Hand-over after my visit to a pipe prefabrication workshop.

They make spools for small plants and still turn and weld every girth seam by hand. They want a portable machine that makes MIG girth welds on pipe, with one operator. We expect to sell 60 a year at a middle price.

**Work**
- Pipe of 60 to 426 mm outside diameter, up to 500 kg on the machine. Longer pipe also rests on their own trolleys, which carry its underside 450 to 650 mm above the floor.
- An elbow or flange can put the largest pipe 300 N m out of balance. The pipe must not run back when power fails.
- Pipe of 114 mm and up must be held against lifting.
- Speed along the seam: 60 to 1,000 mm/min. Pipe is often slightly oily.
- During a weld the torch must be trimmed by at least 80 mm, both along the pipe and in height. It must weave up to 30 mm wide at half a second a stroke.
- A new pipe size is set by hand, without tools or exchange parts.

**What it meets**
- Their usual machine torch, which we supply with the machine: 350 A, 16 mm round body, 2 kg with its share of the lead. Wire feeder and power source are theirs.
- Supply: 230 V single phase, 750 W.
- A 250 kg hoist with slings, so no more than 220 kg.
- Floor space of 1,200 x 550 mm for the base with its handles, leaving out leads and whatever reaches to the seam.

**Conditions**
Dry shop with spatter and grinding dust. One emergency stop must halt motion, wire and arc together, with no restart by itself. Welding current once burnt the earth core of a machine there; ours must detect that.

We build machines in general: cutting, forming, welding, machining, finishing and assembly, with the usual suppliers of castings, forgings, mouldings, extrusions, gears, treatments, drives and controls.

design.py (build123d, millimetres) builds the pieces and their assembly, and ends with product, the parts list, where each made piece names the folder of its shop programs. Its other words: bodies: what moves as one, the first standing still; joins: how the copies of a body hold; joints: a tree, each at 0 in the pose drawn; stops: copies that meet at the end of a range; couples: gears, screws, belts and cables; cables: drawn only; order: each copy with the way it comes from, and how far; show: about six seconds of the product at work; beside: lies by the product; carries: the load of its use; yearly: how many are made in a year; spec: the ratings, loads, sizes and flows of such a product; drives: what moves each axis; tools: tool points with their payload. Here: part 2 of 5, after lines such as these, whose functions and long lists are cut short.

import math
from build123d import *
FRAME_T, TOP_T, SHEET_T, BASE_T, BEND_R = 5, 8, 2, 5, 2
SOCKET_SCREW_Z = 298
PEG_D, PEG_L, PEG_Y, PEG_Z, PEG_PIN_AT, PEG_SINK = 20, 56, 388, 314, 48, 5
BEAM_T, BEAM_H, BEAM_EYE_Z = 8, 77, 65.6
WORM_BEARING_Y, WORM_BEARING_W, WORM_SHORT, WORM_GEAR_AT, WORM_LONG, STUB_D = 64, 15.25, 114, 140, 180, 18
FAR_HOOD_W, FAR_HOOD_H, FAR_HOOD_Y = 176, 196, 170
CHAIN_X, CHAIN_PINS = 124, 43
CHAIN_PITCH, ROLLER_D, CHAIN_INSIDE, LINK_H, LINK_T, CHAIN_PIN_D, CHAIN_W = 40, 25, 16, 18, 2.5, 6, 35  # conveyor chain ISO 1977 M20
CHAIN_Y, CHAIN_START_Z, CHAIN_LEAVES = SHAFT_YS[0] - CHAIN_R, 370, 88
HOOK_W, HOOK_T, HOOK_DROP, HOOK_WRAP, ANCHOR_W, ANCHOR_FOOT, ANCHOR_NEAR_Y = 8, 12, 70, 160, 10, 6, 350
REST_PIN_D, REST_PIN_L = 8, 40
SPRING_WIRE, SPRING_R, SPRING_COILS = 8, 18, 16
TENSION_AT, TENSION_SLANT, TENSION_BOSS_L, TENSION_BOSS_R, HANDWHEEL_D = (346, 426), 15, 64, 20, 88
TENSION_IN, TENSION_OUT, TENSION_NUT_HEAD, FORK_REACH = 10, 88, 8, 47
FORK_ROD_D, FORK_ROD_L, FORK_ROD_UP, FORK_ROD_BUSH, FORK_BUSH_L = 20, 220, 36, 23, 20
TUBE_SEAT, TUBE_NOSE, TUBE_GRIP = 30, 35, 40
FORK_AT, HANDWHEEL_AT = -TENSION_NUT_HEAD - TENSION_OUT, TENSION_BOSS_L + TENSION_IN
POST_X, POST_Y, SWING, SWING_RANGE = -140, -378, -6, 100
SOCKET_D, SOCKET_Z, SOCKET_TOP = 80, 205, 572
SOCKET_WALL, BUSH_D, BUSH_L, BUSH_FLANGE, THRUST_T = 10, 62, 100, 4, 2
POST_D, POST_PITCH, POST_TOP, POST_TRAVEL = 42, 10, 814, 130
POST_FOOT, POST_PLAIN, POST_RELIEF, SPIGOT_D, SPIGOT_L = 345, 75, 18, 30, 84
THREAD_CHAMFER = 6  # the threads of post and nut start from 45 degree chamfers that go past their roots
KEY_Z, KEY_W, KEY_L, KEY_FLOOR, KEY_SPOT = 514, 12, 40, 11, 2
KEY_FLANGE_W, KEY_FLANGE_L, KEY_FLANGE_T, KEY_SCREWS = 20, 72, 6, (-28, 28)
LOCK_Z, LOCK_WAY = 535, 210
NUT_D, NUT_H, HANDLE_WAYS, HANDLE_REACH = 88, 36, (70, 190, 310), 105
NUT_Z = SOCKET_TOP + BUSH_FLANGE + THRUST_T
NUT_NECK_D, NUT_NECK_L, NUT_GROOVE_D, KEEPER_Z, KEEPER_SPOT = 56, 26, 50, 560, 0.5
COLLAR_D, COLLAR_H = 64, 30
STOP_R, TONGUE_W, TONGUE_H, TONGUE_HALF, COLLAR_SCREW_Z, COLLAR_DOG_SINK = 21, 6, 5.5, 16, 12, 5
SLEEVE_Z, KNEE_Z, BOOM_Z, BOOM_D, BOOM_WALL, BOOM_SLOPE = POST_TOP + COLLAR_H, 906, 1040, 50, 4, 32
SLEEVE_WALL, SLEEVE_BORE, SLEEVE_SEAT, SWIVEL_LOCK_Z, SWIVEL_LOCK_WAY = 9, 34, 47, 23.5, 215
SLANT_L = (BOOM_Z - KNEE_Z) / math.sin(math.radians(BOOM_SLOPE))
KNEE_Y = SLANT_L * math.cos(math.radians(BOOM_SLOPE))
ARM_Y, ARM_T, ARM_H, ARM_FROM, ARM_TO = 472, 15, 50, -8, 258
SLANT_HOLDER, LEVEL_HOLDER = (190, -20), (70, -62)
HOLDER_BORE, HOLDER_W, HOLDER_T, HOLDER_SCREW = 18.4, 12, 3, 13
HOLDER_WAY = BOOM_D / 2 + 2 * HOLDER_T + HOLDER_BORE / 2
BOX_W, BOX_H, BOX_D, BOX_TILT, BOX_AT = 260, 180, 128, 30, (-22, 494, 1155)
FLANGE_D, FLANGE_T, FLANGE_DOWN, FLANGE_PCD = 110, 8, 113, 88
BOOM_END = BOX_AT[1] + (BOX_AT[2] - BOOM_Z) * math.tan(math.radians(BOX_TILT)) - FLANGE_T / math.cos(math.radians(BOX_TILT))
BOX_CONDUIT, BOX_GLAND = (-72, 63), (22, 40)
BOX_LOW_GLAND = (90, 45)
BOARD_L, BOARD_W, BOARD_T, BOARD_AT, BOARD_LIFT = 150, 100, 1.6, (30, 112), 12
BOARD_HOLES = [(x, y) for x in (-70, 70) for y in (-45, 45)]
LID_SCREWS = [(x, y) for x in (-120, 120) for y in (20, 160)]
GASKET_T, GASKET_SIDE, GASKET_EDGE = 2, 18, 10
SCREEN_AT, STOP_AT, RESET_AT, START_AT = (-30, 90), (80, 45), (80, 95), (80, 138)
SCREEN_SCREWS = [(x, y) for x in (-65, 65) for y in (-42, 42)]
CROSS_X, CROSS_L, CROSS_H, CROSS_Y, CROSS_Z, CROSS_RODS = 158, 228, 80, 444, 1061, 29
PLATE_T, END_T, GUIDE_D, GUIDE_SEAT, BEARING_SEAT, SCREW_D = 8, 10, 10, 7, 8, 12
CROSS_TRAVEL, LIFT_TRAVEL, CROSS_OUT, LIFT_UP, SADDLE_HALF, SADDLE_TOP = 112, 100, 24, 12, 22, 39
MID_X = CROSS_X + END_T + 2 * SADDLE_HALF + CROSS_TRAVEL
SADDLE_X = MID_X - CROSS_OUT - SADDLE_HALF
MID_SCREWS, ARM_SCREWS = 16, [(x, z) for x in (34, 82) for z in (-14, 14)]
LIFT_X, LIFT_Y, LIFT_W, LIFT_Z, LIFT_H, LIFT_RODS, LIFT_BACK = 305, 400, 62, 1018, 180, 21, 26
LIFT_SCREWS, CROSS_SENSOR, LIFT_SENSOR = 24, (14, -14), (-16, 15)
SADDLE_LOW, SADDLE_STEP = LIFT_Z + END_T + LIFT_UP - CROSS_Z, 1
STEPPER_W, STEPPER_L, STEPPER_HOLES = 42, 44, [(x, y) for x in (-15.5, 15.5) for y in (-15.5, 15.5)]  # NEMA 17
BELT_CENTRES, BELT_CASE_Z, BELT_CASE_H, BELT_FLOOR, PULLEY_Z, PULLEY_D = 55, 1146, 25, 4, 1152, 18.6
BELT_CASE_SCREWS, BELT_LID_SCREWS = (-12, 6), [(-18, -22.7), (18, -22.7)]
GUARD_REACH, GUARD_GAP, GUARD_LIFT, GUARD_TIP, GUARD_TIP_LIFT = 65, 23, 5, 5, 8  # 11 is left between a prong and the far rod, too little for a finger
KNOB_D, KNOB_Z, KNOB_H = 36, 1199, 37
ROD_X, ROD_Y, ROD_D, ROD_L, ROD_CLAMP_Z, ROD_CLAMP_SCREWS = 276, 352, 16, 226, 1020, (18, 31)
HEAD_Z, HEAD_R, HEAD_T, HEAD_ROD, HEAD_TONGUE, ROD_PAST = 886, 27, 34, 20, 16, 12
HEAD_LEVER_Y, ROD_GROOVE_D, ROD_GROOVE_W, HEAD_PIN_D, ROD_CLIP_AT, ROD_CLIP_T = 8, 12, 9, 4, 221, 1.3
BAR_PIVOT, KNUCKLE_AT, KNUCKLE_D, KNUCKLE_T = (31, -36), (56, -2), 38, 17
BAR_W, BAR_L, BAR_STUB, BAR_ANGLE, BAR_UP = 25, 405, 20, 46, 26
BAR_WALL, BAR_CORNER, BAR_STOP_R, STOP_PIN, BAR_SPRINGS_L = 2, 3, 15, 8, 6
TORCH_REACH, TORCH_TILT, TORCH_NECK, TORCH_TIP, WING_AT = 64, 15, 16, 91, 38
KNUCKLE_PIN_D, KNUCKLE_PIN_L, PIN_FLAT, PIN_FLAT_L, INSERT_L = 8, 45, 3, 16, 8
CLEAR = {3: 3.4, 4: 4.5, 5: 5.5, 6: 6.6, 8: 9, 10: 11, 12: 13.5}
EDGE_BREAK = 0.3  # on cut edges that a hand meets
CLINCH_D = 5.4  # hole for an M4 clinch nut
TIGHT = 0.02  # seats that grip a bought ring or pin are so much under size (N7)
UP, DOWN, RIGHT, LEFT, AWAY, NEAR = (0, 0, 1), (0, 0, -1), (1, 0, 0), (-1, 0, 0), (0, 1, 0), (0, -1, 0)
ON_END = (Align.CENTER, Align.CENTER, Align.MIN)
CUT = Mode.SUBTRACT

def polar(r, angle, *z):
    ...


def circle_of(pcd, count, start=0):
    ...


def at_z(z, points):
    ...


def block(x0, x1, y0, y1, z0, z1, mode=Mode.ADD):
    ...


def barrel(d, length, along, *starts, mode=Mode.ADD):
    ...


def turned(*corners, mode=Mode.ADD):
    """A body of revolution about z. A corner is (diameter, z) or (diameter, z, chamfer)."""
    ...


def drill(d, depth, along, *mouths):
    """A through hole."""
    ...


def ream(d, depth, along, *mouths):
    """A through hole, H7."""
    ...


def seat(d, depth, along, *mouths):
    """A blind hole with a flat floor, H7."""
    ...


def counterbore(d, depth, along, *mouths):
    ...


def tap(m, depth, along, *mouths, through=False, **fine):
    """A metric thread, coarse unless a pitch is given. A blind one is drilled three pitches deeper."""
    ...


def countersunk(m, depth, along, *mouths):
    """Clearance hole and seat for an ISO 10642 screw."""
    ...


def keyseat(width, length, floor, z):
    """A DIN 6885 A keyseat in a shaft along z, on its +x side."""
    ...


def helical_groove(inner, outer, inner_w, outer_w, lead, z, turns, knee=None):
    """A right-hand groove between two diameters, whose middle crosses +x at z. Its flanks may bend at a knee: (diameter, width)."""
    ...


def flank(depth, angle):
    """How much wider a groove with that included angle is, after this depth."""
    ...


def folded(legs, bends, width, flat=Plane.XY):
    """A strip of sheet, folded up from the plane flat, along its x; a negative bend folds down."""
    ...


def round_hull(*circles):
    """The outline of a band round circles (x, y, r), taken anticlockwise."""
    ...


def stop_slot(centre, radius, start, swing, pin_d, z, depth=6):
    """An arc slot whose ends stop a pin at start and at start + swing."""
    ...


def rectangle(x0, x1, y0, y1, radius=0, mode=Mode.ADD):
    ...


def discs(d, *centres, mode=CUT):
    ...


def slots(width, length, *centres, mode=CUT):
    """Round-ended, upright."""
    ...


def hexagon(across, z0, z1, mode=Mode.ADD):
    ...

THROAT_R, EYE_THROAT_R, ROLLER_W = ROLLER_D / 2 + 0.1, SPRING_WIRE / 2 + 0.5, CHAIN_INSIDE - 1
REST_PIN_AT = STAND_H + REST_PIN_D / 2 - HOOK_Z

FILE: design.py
def make_double_hook():
    """Upper prong over a chain roller at the origin, lower prong in the spring's eye. With the chain slack or off, a cross pin
    rests on the deck, so that neither hook nor spring can drop and come unhooked"""
    out, low = THROAT_R + HOOK_W, EYE_THROAT_R + HOOK_W
    with BuildPart() as hook:
        with BuildSketch() as outline:
            with BuildLine():
                ThreePointArc(polar(out, HOOK_WRAP), (0, out), (out, 0))
                Polyline((out, 0), (out, -16), (low, REST_PIN_AT - 12), (low, -HOOK_DROP))
                ThreePointArc((low, -HOOK_DROP), (0, -HOOK_DROP - low), (-low, -HOOK_DROP))
                ThreePointArc((-low, -HOOK_DROP), (-EYE_THROAT_R - HOOK_W / 2, -HOOK_DROP + HOOK_W / 2), (-EYE_THROAT_R, -HOOK_DROP))
                ThreePointArc((-EYE_THROAT_R, -HOOK_DROP), (0, -HOOK_DROP - EYE_THROAT_R), (EYE_THROAT_R, -HOOK_DROP))
                Polyline((EYE_THROAT_R, -HOOK_DROP), (EYE_THROAT_R, REST_PIN_AT + 8), (THROAT_R, -10), (THROAT_R, 0))
                ThreePointArc((THROAT_R, 0), (0, THROAT_R), polar(THROAT_R, HOOK_WRAP))
                TangentArc(polar(THROAT_R, HOOK_WRAP), polar(out, HOOK_WRAP), tangent=polar(1, HOOK_WRAP + 90))
            make_face()
            discs(REST_PIN_D + 10, (0, REST_PIN_AT), mode=Mode.ADD)
            fillet(outline.vertices().sort_by_distance((EYE_THROAT_R, REST_PIN_AT - 8))[0], 2)
        extrude(amount=HOOK_T)
        drill(REST_PIN_D, HOOK_T, DOWN, (0, REST_PIN_AT, HOOK_T))
    return hook.part


def make_anchor_hook():
    """Takes any gap of the chain; the roller that it holds lies at the origin"""
    out, floor = THROAT_R + ANCHOR_W, -ROLLER_D / 2
    with BuildPart() as hook:
        with BuildSketch():
            with BuildLine():
                Polyline((-out, 0), (-out, floor), (-45, floor), (-45, floor - ANCHOR_FOOT), (25, floor - ANCHOR_FOOT), (25, floor), (0, floor))
                RadiusArc((0, floor), (-THROAT_R, 0), THROAT_R)
                RadiusArc((-THROAT_R, 0), (0, THROAT_R), THROAT_R)
                ThreePointArc((0, THROAT_R), (ANCHOR_W / 2, THROAT_R + ANCHOR_W / 2), (0, out))
                RadiusArc((0, out), (-out, 0), -out)
            make_face()
        extrude(amount=HOOK_T)
    return hook.part


def make_chain_spring():
    """Bought: a closed eye above, a long open hook below, in its beam's eye at z = 0; the close-wound coils are rings"""
    inside = SPRING_R - SPRING_WIRE / 2
    low = math.sqrt(inside ** 2 - (BEAM_T / 2) ** 2)
    high = CHAIN_START_Z - HOOK_DROP - EYE_THROAT_R - math.sqrt(inside ** 2 - (HOOK_T / 2) ** 2) - BEAM_EYE_Z + 0.1
    first = high - 12 - SPRING_COILS * SPRING_WIRE
    with BuildPart() as spring:
        with BuildSketch(Plane.XZ):
            with Locations(*[(SPRING_R, first + k * SPRING_WIRE) for k in range(SPRING_COILS + 1)]):
                Circle(SPRING_WIRE / 2 + 0.3)
        revolve(axis=Axis.Z)
        with Locations(Plane((0, 0, high), (0, 0, 1), NEAR)):
            Torus(SPRING_R, SPRING_WIRE / 2)
        with BuildLine(Plane.YZ) as hook:
            Line((-SPRING_R, first), (-SPRING_R, low))
            ThreePointArc((-SPRING_R, low), (0, low - SPRING_R), (SPRING_R, low))
        with BuildSketch(Plane((0, -SPRING_R, first))):
            Circle(SPRING_WIRE / 2)
        sweep(path=hook.line)
    return spring.part


def make_tensioner_boss():
    """Holds the nut, and above it the fork's guide tube."""
    with BuildPart() as boss:
        with BuildSketch() as outline:
            rectangle(FAR_HOOD_W / 2 - CHAIN_X, TENSION_BOSS_R + 1, -TENSION_BOSS_R, FORK_ROD_UP + TENSION_BOSS_R)
            fillet(outline.vertices().group_by(Axis.X)[-1], TENSION_BOSS_R)
        extrude(amount=TENSION_BOSS_L)
        tap(24, TENSION_BOSS_L, UP, (0, 0, 0), through=True)
        ream(TUBE_SEAT, TENSION_BOSS_L, UP, (0, FORK_ROD_UP, 0))
    return boss.part


FORK_BUSHES = (-TUBE_NOSE, TENSION_BOSS_L - FORK_BUSH_L)


def make_guide_tube():
    """Its nose carries the front bush toward the roller, to ease the chain's side pull on the two bushes. It is pressed in between their seats"""
    grip, pilot, bore = TUBE_SEAT + 0.05, TUBE_SEAT - 0.05, FORK_ROD_D + 1
    with BuildPart() as tube:
        turned((FORK_ROD_BUSH, -TUBE_NOSE, 0.5), (TUBE_SEAT + 2, -TUBE_NOSE, 1), (TUBE_SEAT + 2, 0), (grip, 0), (grip, TUBE_GRIP), (pilot, TUBE_GRIP + 1), (pilot, TENSION_BOSS_L, 0.5),
               (FORK_ROD_BUSH, TENSION_BOSS_L, 0.5), (FORK_ROD_BUSH, FORK_BUSHES[1]), (bore, FORK_BUSHES[1]), (bore, FORK_BUSH_L - TUBE_NOSE), (FORK_ROD_BUSH, FORK_BUSH_L - TUBE_NOSE))
    return tube.part


TENSION_NUT_L, TENSION_SCREW_L, TENSION_NECK, TENSION_TIP, HANDWHEEL_PIN_AT = 24, HANDWHEEL_AT - FORK_AT, 12, 14, 7
TIP_GROOVE_D, TIP_GROOVE_AT = 8, -7
TIP_BORE, TIP_BEARING_D, TIP_BEARING_W = 8, 16, 5  # thrust ball bearing F8-16M


def make_tensioner_nut():
    with BuildPart() as nut:
        turned((16, -TENSION_NUT_HEAD), (36, -TENSION_NUT_HEAD), (36, 0), (20, 0), (20, 6), (24, 6), (24, TENSION_NUT_L, 1.5), (16, TENSION_NUT_L))
        hexagon(30, -TENSION_NUT_HEAD, TENSION_NUT_L, Mode.INTERSECT)
    return nut.part


def make_tensioner_screw():
    """M16. Its tip pushes the fork through a thrust bearing, and a pin in the groove draws it back; 2,300 N take 3.7 N m"""
    top, hub, low, high = TENSION_SCREW_L, TENSION_NECK - 0.02, TIP_GROOVE_AT - 2.5, TIP_GROOVE_AT + 2.5
    pilot, end = TIP_BORE - 0.02, 1 - TENSION_TIP - TIP_BEARING_W
    with BuildPart() as screw:
        turned((0, end), (pilot, end, 0.5), (pilot, -TENSION_TIP), (TENSION_NECK, -TENSION_TIP, 0.3), (TENSION_NECK, low), (TIP_GROOVE_D, low), (TIP_GROOVE_D, high), (TENSION_NECK, high), (TENSION_NECK, 0.5),
               (16, 0.5, 1.5), (16, top, 1.5), (hub, top), (hub, top + 24, 0.5), (0, top + 24))
        ream(4 - TIGHT, hub, LEFT, (hub / 2, 0, top + HANDWHEEL_PIN_AT))
    return screw.part


FORK_HALF, FORK_GAP, FORK_BACK, FORK_CHEEK, FORK_TOP, PRESSURE_D = 18, ROLLER_W + 1, 23, 11, FORK_ROD_UP + 15, 40
FORK_PIN_DOWN, FORK_ROD_FLAT = TIP_GROOVE_D / 2 + 2.5, FORK_ROD_D / 2 - 1
FORK_POST_AT, FORK_POST_L, FORK_SLOT_TOP = TUBE_NOSE + 1 - TENSION_NUT_HEAD, 22, PRESSURE_D / 2 + 2
FORK_SCREW_Y = -FORK_POST_AT - FORK_POST_L / 2


def make_tensioner_fork():
    """The guide rod holds it right over the roller and takes the chain's side pull; the screw floats in its hole and only pushes"""
    with BuildPart() as fork:
        block(-FORK_HALF, FORK_HALF, -FORK_REACH - FORK_CHEEK, 0, -FORK_CHEEK, FORK_CHEEK)
        block(-FORK_HALF, FORK_HALF, -FORK_POST_AT - FORK_POST_L, -FORK_POST_AT, 0, FORK_TOP)
        with BuildSketch(Plane.XY.offset(-FORK_CHEEK)):
            rectangle(-FORK_GAP / 2, FORK_GAP / 2, -90, -FORK_BACK, 6.5)
        extrude(amount=FORK_CHEEK + FORK_SLOT_TOP, mode=CUT)
        counterbore(TIP_BEARING_D + 1, TENSION_TIP + TIP_BEARING_W, NEAR, (0, 0, 0))
        ream(FORK_ROD_D, FORK_POST_L, NEAR, (0, -FORK_POST_AT, FORK_ROD_UP))
        ream(12 - TIGHT, 2 * FORK_HALF, LEFT, (FORK_HALF, -FORK_REACH, 0))
        ream(4 - TIGHT, 2 * FORK_HALF, LEFT, (FORK_HALF, TIP_GROOVE_AT, FORK_PIN_DOWN))
        tap(8, 10, LEFT, (FORK_HALF, FORK_SCREW_Y, FORK_ROD_UP), through=True)
    return fork.part


def make_fork_rod():
    """Bought, with a flat for the set screw"""
    with BuildPart() as rod:
        add(pin(FORK_ROD_D - 0.01, FORK_ROD_L))
        block(FORK_ROD_FLAT, FORK_ROD_D, -FORK_ROD_D, FORK_ROD_D, FORK_POST_L / 2 - 4.5, FORK_POST_L / 2 + 4.5, CUT)
    return rod.part


def make_pressure_roller():
    """Runs on the chain's rollers, between its inner plates"""
    half = ROLLER_W / 2
    with BuildPart() as roller:
        turned((14, -half, 0.3), (PRESSURE_D, -half, 1), (PRESSURE_D, half, 1), (14, half, 0.3))
    return roller.part


# ======================================================================== post and boom
SOCKET_L = SOCKET_TOP - SOCKET_Z


def key_window(play, r, z):
    with BuildSketch(Plane((0, r, z), RIGHT, NEAR)) as window:
        slots(KEY_W + play, KEY_L + play, (0, 0), mode=Mode.ADD)
    extrude(window.sketch, r, mode=CUT)


def make_socket():
    r, bore = SOCKET_D / 2, SOCKET_D - 2 * SOCKET_WALL
    with BuildPart() as socket:
        turned((bore, 0), (SOCKET_D, 0), (SOCKET_D, SOCKET_L), (BUSH_D, SOCKET_L, 0.5), (BUSH_D, SOCKET_L - BUSH_L - 2), (bore, SOCKET_L - BUSH_L - 2))
        tap(10, 10, polar(-1, LOCK_WAY, 0), polar(r, LOCK_WAY, LOCK_Z - SOCKET_Z), through=True)
        with BuildSketch(Plane((0, r, KEY_Z - SOCKET_Z), RIGHT, NEAR)) as flat:  # seat and window of the post's key
            RectangleRounded(KEY_FLANGE_W + 20, KEY_FLANGE_L + 2, 6.5)
        extrude(flat.sketch, KEY_SPOT, mode=CUT)
        key_window(0.05, r, KEY_Z - SOCKET_Z)
        tap(6, SOCKET_WALL - KEY_SPOT, NEAR, *[(0, r - KEY_SPOT, KEY_Z - SOCKET_Z + z) for z in KEY_SCREWS], through=True)
        tap(6, 10, NEAR, (0, r, KEEPER_Z - SOCKET_Z), through=True)
        counterbore(11, KEEPER_SPOT, NEAR, (0, r, KEEPER_Z - SOCKET_Z))
        tap(5, 11, AWAY, (0, -r, SOCKET_SCREW_Z - SOCKET_Z), through=True)
        counterbore(PEG_D + 0.3, PEG_SINK, RIGHT, (-r, 0, PEG_Z - SOCKET_Z))
    return socket.part


def make_socket_bush():
    fit, bore, neck, floor = BUSH_D + 0.08, POST_D + 0.15, NUT_NECK_D + 0.2, NUT_Z - NUT_NECK_L - 1 - SOCKET_TOP
    with BuildPart() as bush:
        turned((bore, -BUSH_L, 0.5), (fit, -BUSH_L, 1), (fit, 0), (SOCKET_D, 0), (SOCKET_D, BUSH_FLANGE, 0.5), (neck, BUSH_FLANGE, 0.5), (neck, floor), (bore, floor, 1))
        drill(12, 13, polar(-1, LOCK_WAY, 0), polar(fit / 2, LOCK_WAY, LOCK_Z - SOCKET_TOP))
        key_window(2, fit / 2, KEY_Z - SOCKET_TOP)
        drill(8, 5, NEAR, (0, fit / 2, KEEPER_Z - SOCKET_TOP))
    return bush.part


def make_thrust_washer():
    with BuildPart() as washer:
        with BuildSketch():
            Circle(SOCKET_D / 2 - 1)
            Circle(NUT_NECK_D / 2 + 0.5, mode=CUT)
        extrude(amount=THRUST_T)
    return washer.part


POST_L, POST_ROOT = POST_TOP - POST_FOOT, POST_D - POST_PITCH - 1
POST_ROOT_W = POST_PITCH / 2 + 0.15 - flank(POST_PITCH / 4 + 0.5, 30)
POST_GROOVE_Z, POST_RELIEF_D = POST_PLAIN + POST_RELIEF - POST_PITCH, POST_D - 2 * THREAD_CHAMFER
POST_KNEE_D = POST_D - 2 * EDGE_BREAK
POST_KNEE_W = POST_ROOT_W + flank((POST_KNEE_D - POST_ROOT) / 2, 30)
POST_KEYWAY = (KEY_W + 0.1, 2 * POST_TRAVEL + KEY_L, KEY_FLOOR, KEY_Z - POST_FOOT)
LOCK_GROOVE_D = 26


def make_post():
    """Tr42 x 10, with broken crests. The keyway's ends limit the travel; the collar sits on the thread's upper chamfer, and the boom turns on the spigot."""
    thread, groove, spigot = POST_PLAIN + POST_RELIEF, POST_L + COLLAR_H + SWIVEL_LOCK_Z, SPIGOT_D - 0.03
    with BuildPart() as post:
        turned((0, 0), (POST_D, 0, 1.5), (POST_D, POST_PLAIN), (POST_RELIEF_D, POST_PLAIN), (POST_RELIEF_D, thread - THREAD_CHAMFER), (POST_D, thread), (POST_D, POST_L), (spigot, POST_L + THREAD_CHAMFER),
               (spigot, groove - 5.5), (LOCK_GROOVE_D, groove - 5.5), (LOCK_GROOVE_D, groove + 5.5), (spigot, groove + 5.5), (spigot, POST_L + SPIGOT_L, 1), (0, POST_L + SPIGOT_L))
        helical_groove(POST_ROOT, POST_D + 1, POST_ROOT_W, POST_KNEE_W + flank((POST_D + 1 - POST_KNEE_D) / 2, 90), POST_PITCH, POST_GROOVE_Z, int((POST_L - POST_GROOVE_Z) / POST_PITCH) + 2,
                       knee=(POST_KNEE_D, POST_KNEE_W))
        keyseat(*POST_KEYWAY)
        counterbore(DOG_D + 0.1, COLLAR_DOG_SINK, LEFT, (SPIGOT_D / 2, 0, POST_L + COLLAR_SCREW_Z))
    return post.part


KEY_REACH = SOCKET_D / 2 - KEY_SPOT - KEY_FLOOR - 0.5


def make_post_key():
    """Its tongue is over twice as long as the thread's relief, so it always stands between full walls of the keyway"""
    with BuildPart() as key:
        with BuildSketch():
            RectangleRounded(KEY_FLANGE_L, KEY_FLANGE_W, 4)
        extrude(amount=-KEY_FLANGE_T)
        with BuildSketch():
            SlotOverall(KEY_L, KEY_W)
        extrude(amount=KEY_REACH)
        drill(CLEAR[6], KEY_FLANGE_T, UP, *[(x, 0, -KEY_FLANGE_T) for x in KEY_SCREWS])
    return key.part


NUT_BORE, NUT_ROOT = POST_D - POST_PITCH, POST_D + 1
NUT_ROOT_W = POST_PITCH / 2 + 0.15 - flank(POST_PITCH / 4 + 0.5, 30)
NUT_GROOVE_Z = (POST_FOOT + POST_GROOVE_Z + POST_PITCH / 2 - NUT_Z) % POST_PITCH - 5 * POST_PITCH
HANDLE_SEAT = 15


NUT_KEEPER = (KEEPER_Z - NUT_Z - 3.3, KEEPER_Z - NUT_Z + 3.3)


def make_capstan_nut():
    """A keeper screw runs in the groove of its neck, so that it also draws the post down against the friction in the bush."""
    low, high = NUT_KEEPER
    with BuildPart() as nut:
        turned((NUT_BORE, -NUT_NECK_L, THREAD_CHAMFER), (NUT_NECK_D, -NUT_NECK_L, 0.5), (NUT_NECK_D, low), (NUT_GROOVE_D, low), (NUT_GROOVE_D, high), (NUT_NECK_D, high), (NUT_NECK_D, 0),
               (NUT_D, 0, 1.5), (NUT_D, NUT_H, 3), (NUT_BORE, NUT_H, THREAD_CHAMFER))
        helical_groove(NUT_BORE - 1, NUT_ROOT, NUT_ROOT_W + flank((NUT_ROOT - NUT_BORE + 1) / 2, 30), NUT_ROOT_W, POST_PITCH, NUT_GROOVE_Z, int(NUT_H / POST_PITCH) + 7)
        for way in HANDLE_WAYS:  # the nut is placed a quarter turn round, with the post
            seat(8, HANDLE_SEAT, polar(-1, way - 90, 0), polar(NUT_D / 2, way - 90, NUT_H / 2))
    return nut.part


def make_capstan_handle():
    length = HANDLE_REACH - NUT_D / 2 + HANDLE_SEAT
    with BuildPart() as handle:
        turned((0, 0), (8.04, 0, 0.5), (8.04, HANDLE_SEAT + 1), (8.5, HANDLE_SEAT + 2), (8.5, length, 1.5), (0, length))
    return handle.part


def make_collar():
    """The boom rests on it, and it rests with its countersink on the post's chamfer; its slot limits the swing, and a dog-point screw clocks it on the post."""
    with BuildPart() as collar:
        turned((SPIGOT_D, 0, THREAD_CHAMFER), (COLLAR_D, 0, 1.5), (COLLAR_D, COLLAR_H, 1.5), (SPIGOT_D, COLLAR_H, 0.5))
        stop_slot((0, 0), STOP_R, 90 - SWING_RANGE - TONGUE_HALF, 2 * (SWING_RANGE + TONGUE_HALF), TONGUE_W, COLLAR_H)
        tap(10, 19, NEAR, (0, COLLAR_D / 2, COLLAR_SCREW_Z), through=True)
    return collar.part


def mitred_tube(wall, length, start, end):
    """A piece of the boom along z; each cut rises by its angle toward +x."""
    with BuildPart() as tube:
        with BuildSketch(Plane.XY.offset(-BOOM_D)):
            Circle(BOOM_D / 2)
            Circle(BOOM_D / 2 - wall, mode=CUT)
        extrude(amount=length + 2 * BOOM_D)
        split(bisect_by=Plane.XY.rotated((0, -start, 0)), keep=Keep.TOP)
        split(bisect_by=Plane((0, 0, length), z_dir=Plane.XY.rotated((0, -end, 0)).z_dir), keep=Keep.BOTTOM)
    return tube.part


LOW_MITRE, HIGH_MITRE = (90 - BOOM_SLOPE) / 2, BOOM_SLOPE / 2
SLEEVE_CUT = (SLEEVE_WALL, KNEE_Z - SLEEVE_Z, 0, LOW_MITRE)
SLANT_CUT = (BOOM_WALL, SLANT_L, -LOW_MITRE, HIGH_MITRE)
LEVEL_CUT = (BOOM_WALL, BOOM_END - KNEE_Y, -HIGH_MITRE, -BOX_TILT)


def make_boom_sleeve():
    """Its +x is the outside of the knee. A tongue of its wall runs in the collar's slot."""
    way = SWIVEL_LOCK_WAY + 90
    with BuildPart() as sleeve:
        add(mitred_tube(*SLEEVE_CUT))
        turned((0, -TONGUE_H), (35, -TONGUE_H), (35, 0), (SLEEVE_BORE, 0.5), (SLEEVE_BORE, SLEEVE_SEAT), (0, SLEEVE_SEAT), mode=CUT)  # two plain bushes 30 x 34 x 15
        tap(10, 10, polar(-1, way, 0), polar(BOOM_D / 2, way, SWIVEL_LOCK_Z), through=True)
        with BuildSketch():
            SlotArc(Edge.make_circle(STOP_R, Plane.XY, 180 - TONGUE_HALF, 180 + TONGUE_HALF), TONGUE_W)
        extrude(amount=-TONGUE_H)
    return sleeve.part


def boom_tube(cut, holder):
    along, way = holder
    with BuildPart() as tube:
        add(mitred_tube(*cut))
        tap(5, BOOM_WALL + 1, polar(-1, way, 0), polar(BOOM_D / 2, way, along + HOLDER_SCREW), through=True)
    return tube.part


def make_boom_slant():
    return boom_tube(SLANT_CUT, SLANT_HOLDER)


def make_boom_level():
    return boom_tube(LEVEL_CUT, LEVEL_HOLDER)


def make_cross_arm():
    with BuildPart() as arm:
        with BuildSketch():
            rectangle(ARM_FROM, ARM_TO, -ARM_H / 2, ARM_H / 2, 3)
            discs(BOOM_D + 0.1, (0, BOOM_Z - CROSS_Z))
        extrude(amount=ARM_T)
        tap(6, ARM_T, DOWN, *[(CROSS_X + x, z, ARM_T) for x, z in ARM_SCREWS], through=True)
    return arm.part


def make_box_flange():
    with BuildPart() as flange:
        with BuildSketch():
            Circle(FLANGE_D / 2)
        extrude(amount=FLANGE_T)
        tap(6, FLANGE_T, DOWN, *at_z(FLANGE_T, circle_of(FLANGE_PCD, 4, 45)), through=True)
    return flange.part


# ======================================================================== controller
FLANGE_AT = (-BOX_AT[0], FLANGE_DOWN)
FLANGE_SCREWS = [(FLANGE_AT[0] + x, FLANGE_AT[1] + y) for x, y in circle_of(FLANGE_PCD, 4, 45)]
STANDOFFS = [(BOARD_AT[0] + x, BOARD_AT[1] + y) for x, y in BOARD_HOLES]


def make_box_shell():
    with BuildPart() as shell:
        folded((BOX_D, BOX_H, BOX_D), (90, 90), BOX_W, Plane((0, 0, BOX_D), DOWN, AWAY))
        barrel(25.3, SHEET_T, UP, (*BOX_CONDUIT, 0), mode=CUT)
        barrel(12.3, SHEET_T, UP, (*BOX_GLAND, 0), mode=CUT)
        barrel(12.3, SHEET_T, NEAR, (BOX_LOW_GLAND[0], BOX_H, BOX_LOW_GLAND[1]), mode=CUT)
        barrel(CLEAR[6], SHEET_T, UP, *at_z(0, FLANGE_SCREWS), mode=CUT)
        barrel(4.2, SHEET_T, UP, *at_z(0, STANDOFFS), mode=CUT)
    return shell.part


def make_box_side():
    """Its lip holds the clinch nuts for the panel; it stands on the middle of its back edge."""
    high, deep = BOX_H - 2 * SHEET_T, BOX_D - SHEET_T
    with BuildPart() as side:
        folded((deep, 18), (90,), high)
        with BuildSketch():
            with Locations((0, -high / 2), (0, high / 2)):
                Rectangle(3, 3, rotation=45)
        extrude(amount=SHEET_T, mode=CUT)
        drill(CLINCH_D, SHEET_T, LEFT, *[(deep, y - BOX_H / 2, BOX_W / 2 - x) for x, y in LID_SCREWS if x > 0])
    return side.part


def make_box_panel():
    with BuildPart() as panel:
        with BuildSketch():
            rectangle(-BOX_W / 2, BOX_W / 2, 0, BOX_H, 4)
            discs(CLEAR[4], *LID_SCREWS)
            discs(22.3, STOP_AT, RESET_AT, START_AT)
            discs(CLEAR[3], *[(SCREEN_AT[0] + x, SCREEN_AT[1] + y) for x, y in SCREEN_SCREWS])
            with Locations(SCREEN_AT):
                RectangleRounded(119, 74, 1, mode=CUT)
        extrude(amount=SHEET_T)
    return panel.part


def make_box_gasket():
    """Keeps grinding dust out round the panel"""
    with BuildPart() as gasket:
        with BuildSketch():
            rectangle(-BOX_W / 2, BOX_W / 2, 0, BOX_H, 4)
            rectangle(GASKET_SIDE - BOX_W / 2, BOX_W / 2 - GASKET_SIDE, GASKET_EDGE, BOX_H - GASKET_EDGE, 4, CUT)
            discs(CLEAR[4], *LID_SCREWS)
        extrude(amount=GASKET_T)
    return gasket.part


def make_control_board():
    with BuildPart() as board:
        with BuildSketch():
            Rectangle(BOARD_L, BOARD_W)
            discs(3.2, *BOARD_HOLES)
        extrude(amount=BOARD_T)
    return board.part


# ======================================================================== slides
CROSS_BACK = ARM_Y - PLATE_T - CROSS_Y
CROSS_BASE_SCREWS = [(x, z * side) for x, z in ((END_T / 2, CROSS_RODS), (MID_X - CROSS_X + END_T / 2, MID_SCREWS), (CROSS_L - END_T / 2, CROSS_RODS)) for side in (-1, 1)]
LIFT_PLATE_SCREWS = [(x, z) for x in (-LIFT_SCREWS, LIFT_SCREWS) for z in (END_T / 2, LIFT_H - END_T / 2)]
CASE_SCREWS = [(BELT_CENTRES + x, BELT_CASE_Z + 14 - LIFT_Z) for x in BELT_CASE_SCREWS]
CLAMP_SCREWS = [(ROD_X - LIFT_X + x, ROD_CLAMP_Z + 14 - LIFT_Z) for x in ROD_CLAMP_SCREWS]
DISTRIBUTOR_X, DISTRIBUTOR_SCREWS = 137, (-22, 22)
BAY_FROM, BAY_TO, BAY_SCREWS = MID_X + END_T, CROSS_X + CROSS_L - END_T, (-10, 10)
COVER_X, COVER_DEEP, COVER_WAY_Y = (BAY_FROM + BAY_TO) / 2, 2 * CROSS_BACK + PLATE_T, 436
SPATTER_L, SPATTER_SCREWS = BAY_FROM - CROSS_X, (20, 88, 156)
GROMMET_HOLE, GROMMET_AT = 7, (ARM_Y - COVER_WAY_Y, 3, CROSS_H + SHEET_T)  # way for the limit switch's lead


def make_cross_base():
    with BuildPart() as base:
        with BuildSketch():
            rectangle(0, CROSS_L, -CROSS_H / 2, CROSS_H / 2)
        extrude(amount=PLATE_T)
        countersunk(6, PLATE_T, DOWN, *at_z(PLATE_T, ARM_SCREWS))
        countersunk(4, PLATE_T, UP, *at_z(0, CROSS_BASE_SCREWS))
        tap(4, PLATE_T, DOWN, *[(DISTRIBUTOR_X, z, PLATE_T) for z in DISTRIBUTOR_SCREWS], through=True)
        for side in (-1, 1):
            tap(3, 8, (0, -side, 0), *[(COVER_X - CROSS_X + x, side * CROSS_H / 2, PLATE_T / 2) for x in BAY_SCREWS])
        tap(3, 8, AWAY, *[(x, -CROSS_H / 2, PLATE_T / 2) for x in SPATTER_SCREWS])
    return base.part


def make_spatter_shield():
    """Closes the cross slide's underside, which faces the arc; -y runs forward from the base's back"""
    with BuildPart() as shield:
        with BuildSketch():
            rectangle(0, SPATTER_L, -COVER_DEEP, 0, 2)
            discs(CLEAR[3], *[(x, -PLATE_T / 2) for x in SPATTER_SCREWS])
        extrude(amount=SHEET_T)
    return shield.part


def make_coupling_cover():
    """Closes the bay between bearing block and motor; x runs forward from the base's back, z up."""
    high = CROSS_H + 2 * SHEET_T
    with BuildPart() as cover:
        folded((COVER_DEEP, high, COVER_DEEP), (90, 90), BAY_TO - BAY_FROM - 7)
        barrel(CLEAR[3], high, UP, *[(PLATE_T / 2, y, 0) for y in BAY_SCREWS], mode=CUT)
        barrel(GROMMET_HOLE, SHEET_T, UP, GROMMET_AT, mode=CUT)
    return cover.part


def slide_end(half, front, back, screws, rods=None, sensor=None):
    """An end plate about its screw's axis. z = 0 faces the saddle, +y stands on the base. With a sensor it holds a 608 bearing, without one the stepper."""
    with BuildPart() as plate:
        block(-half, half, -front, back, -END_T, 0)
        tap(4, 9.5, NEAR, (-screws, back, -END_T / 2), (screws, back, -END_T / 2))
        if rods:
            seat(GUIDE_D, GUIDE_SEAT, DOWN, (-rods, 0, 0), (rods, 0, 0))
        if sensor:
            drill(16, END_T, DOWN, (0, 0, 0))
            seat(22, BEARING_SEAT, DOWN, (0, 0, 0))
            tap(5, END_T, DOWN, (*sensor, 0), through=True, pitch=0.5)
        else:
            ream(22, END_T, DOWN, (0, 0, 0))
            drill(CLEAR[3], END_T, DOWN, *at_z(0, STEPPER_HOLES))
    return plate.part


def make_cross_end():
    return slide_end(CROSS_H / 2, CROSS_BACK, CROSS_BACK, CROSS_RODS, CROSS_RODS, CROSS_SENSOR)


def make_cross_bearing_block():
    """Both rods pass through it and hold its bearing in line with the saddle."""
    with BuildPart() as plate:
        add(slide_end(CROSS_H / 2, CROSS_BACK, CROSS_BACK, MID_SCREWS, None, CROSS_SENSOR))
        ream(GUIDE_D, END_T, DOWN, (-CROSS_RODS, 0, 0), (CROSS_RODS, 0, 0))
    return plate.part


def make_cross_motor_plate():
    return slide_end(CROSS_H / 2, CROSS_BACK, CROSS_BACK, CROSS_RODS, CROSS_RODS)


def make_lift_end():
    return slide_end(LIFT_W / 2, 18, LIFT_BACK, LIFT_SCREWS, LIFT_RODS, LIFT_SENSOR)


LIFT_AXIS = (LIFT_X - SADDLE_X, LIFT_Y - CROSS_Y)
SADDLE_BACK, SADDLE_SPLIT, SADDLE_FRONT = CROSS_BACK - 2, -CROSS_BACK - 2, LIFT_AXIS[1] - 21
BALL_NUT_D, BALL_NUT_L, LEAD_NUT_D, LEAD_NUT_L = 24, 34, 22, 18


def make_saddle():
    """Its back runs on the cross slide's rods; the lift slide's rods run through its front"""
    (x, y), top = LIFT_AXIS, SADDLE_TOP
    with BuildPart() as saddle:
        block(-SADDLE_HALF, SADDLE_HALF, SADDLE_SPLIT, SADDLE_BACK, -top, top)
        with BuildSketch(Plane.XZ.offset(-SADDLE_SPLIT)) as front:
            rectangle(x - LIFT_W / 2, x + LIFT_W / 2, SADDLE_LOW, SADDLE_STEP)
            rectangle(x - LIFT_W / 2, x - 12, SADDLE_LOW, top)
            fillet(front.vertices().sort_by_distance((x - 12, SADDLE_STEP))[0], 6.5)
        extrude(amount=SADDLE_SPLIT - SADDLE_FRONT)
        ream(14, 2 * SADDLE_HALF, LEFT, (SADDLE_HALF, 0, -CROSS_RODS), (SADDLE_HALF, 0, CROSS_RODS))
        drill(13, 2 * SADDLE_HALF, LEFT, (SADDLE_HALF, 0, 0))
        seat(BALL_NUT_D, BALL_NUT_L, LEFT, (SADDLE_HALF, 0, 0))
        ream(14, top - SADDLE_LOW, DOWN, (x - LIFT_RODS, y, top))
        ream(14, SADDLE_STEP - SADDLE_LOW, DOWN, (x + LIFT_RODS, y, SADDLE_STEP))
        drill(13, SADDLE_STEP + 7 - SADDLE_LOW, DOWN, (x, y, SADDLE_STEP + 7))
        seat(LEAD_NUT_D, LEAD_NUT_L + 7, DOWN, (x, y, SADDLE_STEP + 7))
        tap(5, 8, NEAR, (5, SADDLE_BACK, 0), through=True)
        tap(5, 12, AWAY, (x, SADDLE_FRONT, SADDLE_STEP - LEAD_NUT_L / 2), through=True)
    return saddle.part


def make_lift_plate():
    """The lift slide's back, which shields it from the arc; the tab carries the belt case."""
    with BuildPart() as plate:
        with BuildSketch() as outline:
            rectangle(-LIFT_W / 2, LIFT_W / 2, 0, LIFT_H)
            rectangle(0, BELT_CENTRES + 14, BELT_CASE_Z - LIFT_Z, BELT_CASE_Z + BELT_CASE_H - LIFT_Z)
            fillet([v for v in outline.vertices() if abs(v.X - LIFT_W / 2) < 0.1 and 1 < v.Y < LIFT_H - 1], 5.5)
        extrude(amount=PLATE_T)
        countersunk(4, PLATE_T, DOWN, *at_z(PLATE_T, LIFT_PLATE_SCREWS))
        drill(6, PLATE_T, DOWN, *at_z(PLATE_T, CASE_SCREWS))  # wide, so that the case shifts 1 each way to tighten the belt
        tap(5, PLATE_T, DOWN, *at_z(PLATE_T, CLAMP_SCREWS), through=True)
    return plate.part


def belt_case_outline():
    rectangle(-GUARD_REACH, 23, -LIFT_BACK, 21, 2)
    Polygon((-GUARD_REACH, 17), (15 - GUARD_REACH, 21), (-GUARD_REACH, 21), align=None, mode=CUT)  # tapered to pass the saddle's back


def make_belt_case():
    """Carries the stepper; its two prongs guard the belt and the screw's pulley, and pass over the saddle."""
    with BuildPart() as case:
        with BuildSketch():
            belt_case_outline()
        extrude(amount=BELT_CASE_H)
        with BuildSketch(Plane.XY.offset(BELT_FLOOR)):
            rectangle(-19.5, 19.5, -19.5, 19.5, 4.5)
            rectangle(-GUARD_REACH, 0, -GUARD_GAP / 2, GUARD_GAP / 2)
        extrude(amount=BELT_CASE_H, mode=CUT)
        block(-GUARD_REACH, -STEPPER_W / 2, -LIFT_BACK, LIFT_BACK, 0, GUARD_LIFT, CUT)
        block(-GUARD_REACH, GUARD_TIP - GUARD_REACH, -LIFT_BACK, LIFT_BACK, 0, GUARD_TIP_LIFT, CUT)  # clears the saddle's fillet
        ream(22, BELT_FLOOR, DOWN, (0, 0, BELT_FLOOR))
        drill(CLEAR[3], BELT_FLOOR, DOWN, *at_z(BELT_FLOOR, STEPPER_HOLES))
        tap(4, 6.5, AWAY, *[(x, -LIFT_BACK, 14) for x in BELT_CASE_SCREWS], through=True)
        tap(3, 7, DOWN, *at_z(BELT_CASE_H, BELT_LID_SCREWS))
    return case.part


def make_belt_lid():
    with BuildPart() as lid:
        with BuildSketch():
            belt_case_outline()
            rectangle(-2 * GUARD_REACH, LIFT_RODS - BELT_CENTRES + 7, -6.5, 6.5, 6, CUT)  # way for the screw and one rod
            discs(CLEAR[3], *BELT_LID_SCREWS)
        extrude(amount=SHEET_T)
    return lid.part


def make_jog_knob():
    with BuildPart() as knob:
        turned((8, 0, 0.3), (18, 0, 0.5), (18, 20), (KNOB_D, 20, 1), (KNOB_D, KNOB_H, 1.5), (8, KNOB_H, 0.3))
        tap(4, 7, NEAR, (0, 9, 9), through=True)
    return knob.part


# ======================================================================== torch holder
ROD_CLAMP_HALF, ROD_CLAMP_H, PINCH_AT, SLIT = LIFT_Y - LIFT_BACK - PLATE_T - ROD_Y, 24, -15, 1.5


def make_rod_clamp():
    with BuildPart() as clamp:
        with BuildSketch():
            rectangle(-22, 38, -ROD_CLAMP_HALF, ROD_CLAMP_HALF, 2)
        extrude(amount=ROD_CLAMP_H)
        ream(ROD_D, ROD_CLAMP_H, DOWN, (0, 0, ROD_CLAMP_H))
        drill(CLEAR[5], 2 * ROD_CLAMP_HALF, AWAY, *[(x, -ROD_CLAMP_HALF, 14) for x in ROD_CLAMP_SCREWS])
        counterbore(CLEAR[5], ROD_CLAMP_HALF, AWAY, (PINCH_AT, -ROD_CLAMP_HALF, ROD_CLAMP_H / 2))
        tap(5, 2 * ROD_CLAMP_HALF, AWAY, (PINCH_AT, -ROD_CLAMP_HALF, ROD_CLAMP_H / 2), through=True)
        block(-22, 0, -SLIT / 2, SLIT / 2, 0, ROD_CLAMP_H, CUT)
    return clamp.part


ROD_GROOVES = [(ROD_PAST + HEAD_LEVER_Y - ROD_GROOVE_W / 2, ROD_PAST + HEAD_LEVER_Y + ROD_GROOVE_W / 2), (ROD_CLIP_AT, ROD_CLIP_AT + ROD_CLIP_T + 0.05)]
HEAD_PIN_AT = (-(ROD_GROOVE_D + HEAD_PIN_D) / 2 - 0.2, HEAD_LEVER_Y - (ROD_GROOVE_W - HEAD_PIN_D) / 2 + 0.1)

def make_torch_rod():
    """The head's lever and keeper pin stand in the lower groove; a clip in the upper one keeps the rod in its clamp."""
    d = ROD_D - 0.03
    with BuildPart() as rod:
        turned((0, 0), (d, 0, 1), *[corner for low, high in ROD_GROOVES for corner in ((d, low), (ROD_GROOVE_D, low), (ROD_GROOVE_D, high), (d, high))], (d, ROD_L, 1), (0, ROD_L))
    return rod.part


BAR_STOP_WAY = 160


def make_swivel_head():
    """On the foot of the rod. The setting bar swings on its lower lobe, the torch on its tongue."""
    main, lobe = (0, 0, HEAD_R), (*BAR_PIVOT, 16)
    with BuildPart() as head:
        extrude(round_hull(main, lobe, (*KNUCKLE_AT, KNUCKLE_D / 2)), HEAD_TONGUE)
        extrude(Pos(0, 0, HEAD_TONGUE) * round_hull(main, lobe), HEAD_T - HEAD_TONGUE)
        seat(ROD_D, HEAD_R + ROD_PAST, NEAR, (0, HEAD_R, HEAD_ROD))
        tap(8, HEAD_ROD - 5, UP, (0, HEAD_LEVER_Y, 0), through=True)
        ream(HEAD_PIN_D - TIGHT, HEAD_T, DOWN, (*HEAD_PIN_AT, HEAD_T))  # keeper pin
        ream(8.05, HEAD_T, DOWN, (*BAR_PIVOT, HEAD_T))
        tap(6, HEAD_TONGUE, DOWN, (*KNUCKLE_AT, HEAD_TONGUE), through=True)
        stop_slot(BAR_PIVOT, BAR_STOP_R, BAR_STOP_WAY - BAR_ANGLE, BAR_ANGLE, STOP_PIN, HEAD_T)
    return head.part


BAR_STOP_AT = polar(BAR_STOP_R, BAR_STOP_WAY - BAR_ANGLE)


def make_bar_clamp():
    with BuildPart() as clamp:
        with BuildSketch():
            RectangleRounded(42, 42, 10)
        extrude(amount=43)
        block(-21, 21, -BAR_W / 2 - 0.1, BAR_W / 2 + 0.1, BAR_UP - BAR_W / 2 - 0.1, BAR_UP + BAR_W / 2 + 0.1, CUT)
        tap(6, 14, UP, (0, 0, 0), through=True)
        seat(STOP_PIN - TIGHT, 11, UP, (*BAR_STOP_AT, 0))
        tap(6, 9, NEAR, (0, 21, BAR_UP), through=True)
    return clamp.part


def make_setting_bar():
    with BuildPart() as bar:
        with BuildSketch():
            RectangleRounded(BAR_W, BAR_W, BAR_CORNER)
            RectangleRounded(BAR_W - 2 * BAR_WALL, BAR_W - 2 * BAR_WALL, BAR_CORNER - BAR_WALL, mode=CUT)
        extrude(amount=BAR_L)
    return bar.part


KNUCKLE_SEAT = 13


def make_knuckle():
    with BuildPart() as knuckle:
        turned((CLEAR[6], 0), (KNUCKLE_D, 0, 1), (KNUCKLE_D, KNUCKLE_T, 2), (CLEAR[6], KNUCKLE_T))
        seat(KNUCKLE_PIN_D - TIGHT, KNUCKLE_SEAT, LEFT, (KNUCKLE_D / 2, 0, KNUCKLE_T / 2))
    return knuckle.part


PIN_FLAT_AT = WING_AT - KNUCKLE_D / 2 + KNUCKLE_SEAT


def make_knuckle_pin():
    """The wing screw bears on its flat, so that the lead cannot turn the torch"""
    with BuildPart() as dowel:
        add(pin(KNUCKLE_PIN_D, KNUCKLE_PIN_L))
        block(PIN_FLAT, KNUCKLE_PIN_D, -KNUCKLE_PIN_D, KNUCKLE_PIN_D, PIN_FLAT_AT - PIN_FLAT_L / 2, PIN_FLAT_AT + PIN_FLAT_L / 2, CUT)
    return dowel.part


TORCH_PINCH, TORCH_CLAMP_LOW, TORCH_CLAMP_TOP = 14, -10, 14


def make_torch_clamp():
    """Of laminate, which insulates the torch; about the torch's axis."""
    high = TORCH_CLAMP_TOP - TORCH_CLAMP_LOW
    with BuildPart() as clamp:
        with BuildSketch(Plane.XY.offset(TORCH_CLAMP_LOW)):
            rectangle(-38, 20, -12, 12, 3)
        extrude(amount=high)
        ream(TORCH_NECK, high, DOWN, (0, 0, TORCH_CLAMP_TOP))
        seat(KNUCKLE_PIN_D + 0.05, 26, RIGHT, (-38, 0, 0))
        tap(8, INSERT_L + 2, DOWN, (WING_AT - TORCH_REACH, 0, TORCH_CLAMP_TOP))  # for a brass insert
        counterbore(CLEAR[4], 12, AWAY, (TORCH_PINCH, -12, 0))
        tap(4, 24, AWAY, (TORCH_PINCH, -12, 0), through=True)
        block(0, 20, -SLIT / 2, SLIT / 2, TORCH_CLAMP_LOW, TORCH_CLAMP_TOP, CUT)
    return clamp.part


# ======================================================================== standard parts
KEY_SIZE = {3: 2.5, 4: 3, 5: 4, 6: 5, 8: 6, 10: 8, 12: 10}


def cap_screw(m, length):
    head = {3: 5.5, 4: 7, 5: 8.5, 6: 10, 8: 13, 10: 16}[m]
    with BuildPart() as screw:
        turned((0, -length), (m, -length, min(m / 10, 0.6)), (m, 0), (head, 0), (head, m, m / 12), (0, m))
        hexagon(KEY_SIZE[m], 0.45 * m, m, CUT)
    return screw.part


def button_screw(m, length):
    head = {3: 5.7, 4: 7.6, 5: 9.5, 6: 10.5}[m]
    with BuildPart() as screw:
        turned((0, -length), (m, -length, m / 10), (m, 0), (head, 0), (head, 0.08 * m), (0.9 * head, 0.22 * m), (0.5 * head, 0.55 * m), (0, 0.55 * m))
        hexagon(0.6 * m, 0.15 * m, m, CUT)
    return screw.part


def flat_screw(m, length):
    with BuildPart() as screw:
        turned((0, -length), (m, -length, min(m / 10, 0.6)), (m, -0.62 * m), (2.24 * m, 0), (0, 0))
        hexagon(0.65 * m, -0.44 * m, 0, CUT)
    return screw.part


def set_screw(m, length):
    with BuildPart() as screw:
        turned((0, -length), (m, -length, min(0.12 * m, 0.6)), (m, 0), (0, 0))
        hexagon(m / 2, -0.39 * length, 0, CUT)
    return screw.part


DOG_D, DOG_L = 7, 5.3


def make_collar_set_screw():
    """ISO 4028 M10 x 20."""
    with BuildPart() as screw:
        turned((0, -20), (DOG_D, -20, 0.3), (DOG_D, DOG_L - 20), (10, DOG_L - 20, 1), (10, 0, 0.6), (0, 0))
        hexagon(5, -4, 0, CUT)
    return screw.part


def make_bar_pivot_screw():
    """ISO 7379: a shoulder of 8 and a thread M6."""
    shoulder = HEAD_T + BAR_SPRINGS_L
    with BuildPart() as screw:
        turned((0, -shoulder - 11), (6, -shoulder - 11, 0.6), (6, -shoulder), (7.98, -shoulder), (7.98, 0), (13, 0), (13, 5.5, 0.5), (0, 5.5))
        hexagon(4, 2.2, 5.5, CUT)
    return screw.part


def make_disc_springs():
    step = BAR_SPRINGS_L / 4
    with BuildPart() as stack:
        turned((8.2, 0), *[corner for k in range(4) for corner in ((12, k * step), (16, k * step + 0.15), (16, (k + 1) * step - 0.15))], (12, BAR_SPRINGS_L), (8.2, BAR_SPRINGS_L))
    return stack.part


def hex_nut(m, across, height):
    with BuildPart() as nut:
        hexagon(across, 0, height)
        barrel(m, height, UP, (0, 0, 0), mode=CUT)
    return nut.part


def make_clinch_nut():
    with BuildPart() as nut:
        turned((4, -0.9), (CLINCH_D, -0.9), (CLINCH_D, 0), (7.9, 0), (7.9, 2), (4, 2))
    return nut.part


def pin(d, length):
    with BuildPart() as dowel:
        turned((0, 0), (d, 0, d / 10), (d, length, d / 10), (0, length))
    return dowel.part


def ring(bore, outside, width, edge=0):
    with BuildPart() as plain:
        turned(*[(*corner, edge) if edge else corner for corner in ((bore, 0), (outside, 0), (outside, width), (bore, width))])
    return plain.part


BALL_BEARINGS = {608: (8, 12.5, 22, 7), 6208: (40, 53, 80, 18)}
RIDGE = 1.1


def inner_ring(number):
    bore, shoulder, _, width = BALL_BEARINGS[number]
    edge, low, high, ridge = 0.3 if bore < 10 else 0.6, 0.3 * width, 0.7 * width, RIDGE * shoulder
    with BuildPart() as race:
        turned((bore, 0, edge), (shoulder, 0, edge), (shoulder, low), (ridge, low), (ridge, high), (shoulder, high), (shoulder, width, edge), (bore, width, edge))
    return race.part


def outer_ring(number):
    _, shoulder, outside, width = BALL_BEARINGS[number]
    low, high, groove = 0.3 * width - 0.02, 0.7 * width + 0.02, RIDGE * shoulder + 0.1
    with BuildPart() as race:
        turned((shoulder + 0.1, 0.3), (shoulder + 2, 0.3), (shoulder + 2, 0), (outside, 0, 0.3), (outside, width, 0.3), (shoulder + 2, width), (shoulder + 2, width - 0.3), (shoulder + 0.1, width - 0.3),
               (shoulder + 0.1, high), (groove, high), (groove, low), (shoulder + 0.1, low))
    return race.part


def raceway(z):
    """The diameter of a 30204's outer raceway, this far from the cone's back face."""
    return 35.3 + flank(WORM_BEARING_W - z, 26)


def make_worm_bearing_inner():
    with BuildPart() as cone:
        turned((20, 0, 0.6), (33, 0), (33, 2), (raceway(2) - 0.1, 2), (raceway(13) - 0.1, 13), (28, 13), (28, 14), (20, 14, 0.6))
    return cone.part


def make_worm_bearing_outer():
    front = WORM_BEARING_W - 12
    with BuildPart() as cup:
        turned((raceway(front), front), (47, front, 0.3), (47, WORM_BEARING_W, 0.6), (raceway(WORM_BEARING_W), WORM_BEARING_W))
    return cup.part


def make_rod_clip():
    with BuildPart() as clip:
        add(ring(ROD_GROOVE_D, 23, ROD_CLIP_T))
        block(0, 12, -5.1, 5.1, 0, ROD_CLIP_T, CUT)
    return clip.part


def make_grease_nipple():
    """DIN 71412 C; its head points to +x."""
    with BuildPart() as nipple:
        turned((0, -5.5), (6, -5.5, 0.5), (6, 0), (0, 0))
        block(-4.5, 4.5, -4.5, 4.5, 0, 12)
        barrel(4.5, 8, RIGHT, (4, 0, 7.5))
        with Locations((12, 0, 7.5)):
            Sphere(3.25)
    return nipple.part


def make_relief_valve():
    """Lets warm air and surplus grease out of a gearbox"""
    with BuildPart() as valve:
        turned((0, -5.5), (6, -5.5, 0.5), (6, 6, 0.5), (0, 6))
        hexagon(8, 0, 4)
    return valve.part


def make_lead_holder():
    """Its saddle lies on the +x side of a boom tube at the origin."""
    seat_at, half = BOOM_D / 2 + HOLDER_T, HOLDER_W / 2
    with BuildPart() as holder:
        block(BOOM_D / 2 - 2, seat_at, -half, half, -half, HOLDER_SCREW + half)
        block(seat_at, HOLDER_WAY, -half, half, -half, half)
        barrel(HOLDER_BORE + 2 * HOLDER_T, HOLDER_W, UP, (HOLDER_WAY, 0, -half))
        barrel(HOLDER_BORE, HOLDER_W, UP, (HOLDER_WAY, 0, -half), mode=CUT)
        barrel(BOOM_D, HOLDER_SCREW + HOLDER_W, UP, (0, 0, -half), mode=CUT)
        barrel(CLEAR[5], 2 * HOLDER_T, LEFT, (seat_at, 0, HOLDER_SCREW), mode=CUT)
    return holder.part


def make_lead_clip():
    """A P-clip on an M4 stud, with its loop along x."""
    with BuildPart() as clip:
        block(-5, 5, -5, 9, 0, 2)
        barrel(5.2, 10, RIGHT, (-5, 9, 2.7))
        barrel(3.2, 10, RIGHT, (-5, 9, 2.7), mode=CUT)
        barrel(4.3, 2, UP, (0, 0, 0), mode=CUT)
    return clip.part


def lip_seal(shaft, outside, width):
    with BuildPart() as seal:
        turned((outside - 3, 0), (outside, 0, 0.5), (outside, width), (shaft + 2, width), (shaft - 0.1, 2.5), (shaft - 0.1, 2), (shaft + 4, 1), (shaft + 6, width - 2), (outside - 3, width - 2))
    return seal.part


def parallel_key(width, height, length):
    """DIN 6885 A, lying on x = 0 along z."""
    with BuildPart() as key:
        with BuildSketch(Plane.YZ):
            SlotOverall(length, width, rotation=90)
        extrude(amount=height)
    return key.part


def clamp_lever(m, stud, reach):
    with BuildPart() as lever:
        turned((0, -stud), (m, -stud, 0.6), (m, 0), (1.6 * m, 0), (2 * m, 0.8 * m), (2 * m, 2.4 * m, 0.3 * m), (0, 2.4 * m))
        with Locations(Plane((0, 0, 1.4 * m), z_dir=(math.cos(math.radians(20)), 0, math.sin(math.radians(20))))):
            Cone(0.65 * m, 0.5 * m, reach, align=ON_END)
    return lever.part


def make_star_knob():
    with BuildPart() as knob:
        turned((0, -30), (6, -30, 0.6), (6, 0), (13, 0), (13, 8), (26, 11), (26, 19, 2), (0, 19))
        barrel(7, 20, UP, *at_z(0, circle_of(29, 7)), mode=CUT)
    return knob.part


def make_wing_screw():
    with BuildPart() as screw:
        turned((0, -12), (5, -12, 0.5), (5, 0), (10, 0), (8, 6), (0, 6))
        with BuildSketch(Plane.XZ):
            Polygon((-3, 1), (3, 1), (13, 8), (11, 14), (2, 5), (-2, 5), (-11, 14), (-13, 8), align=None)
        extrude(amount=1.2, both=True)
    return screw.part
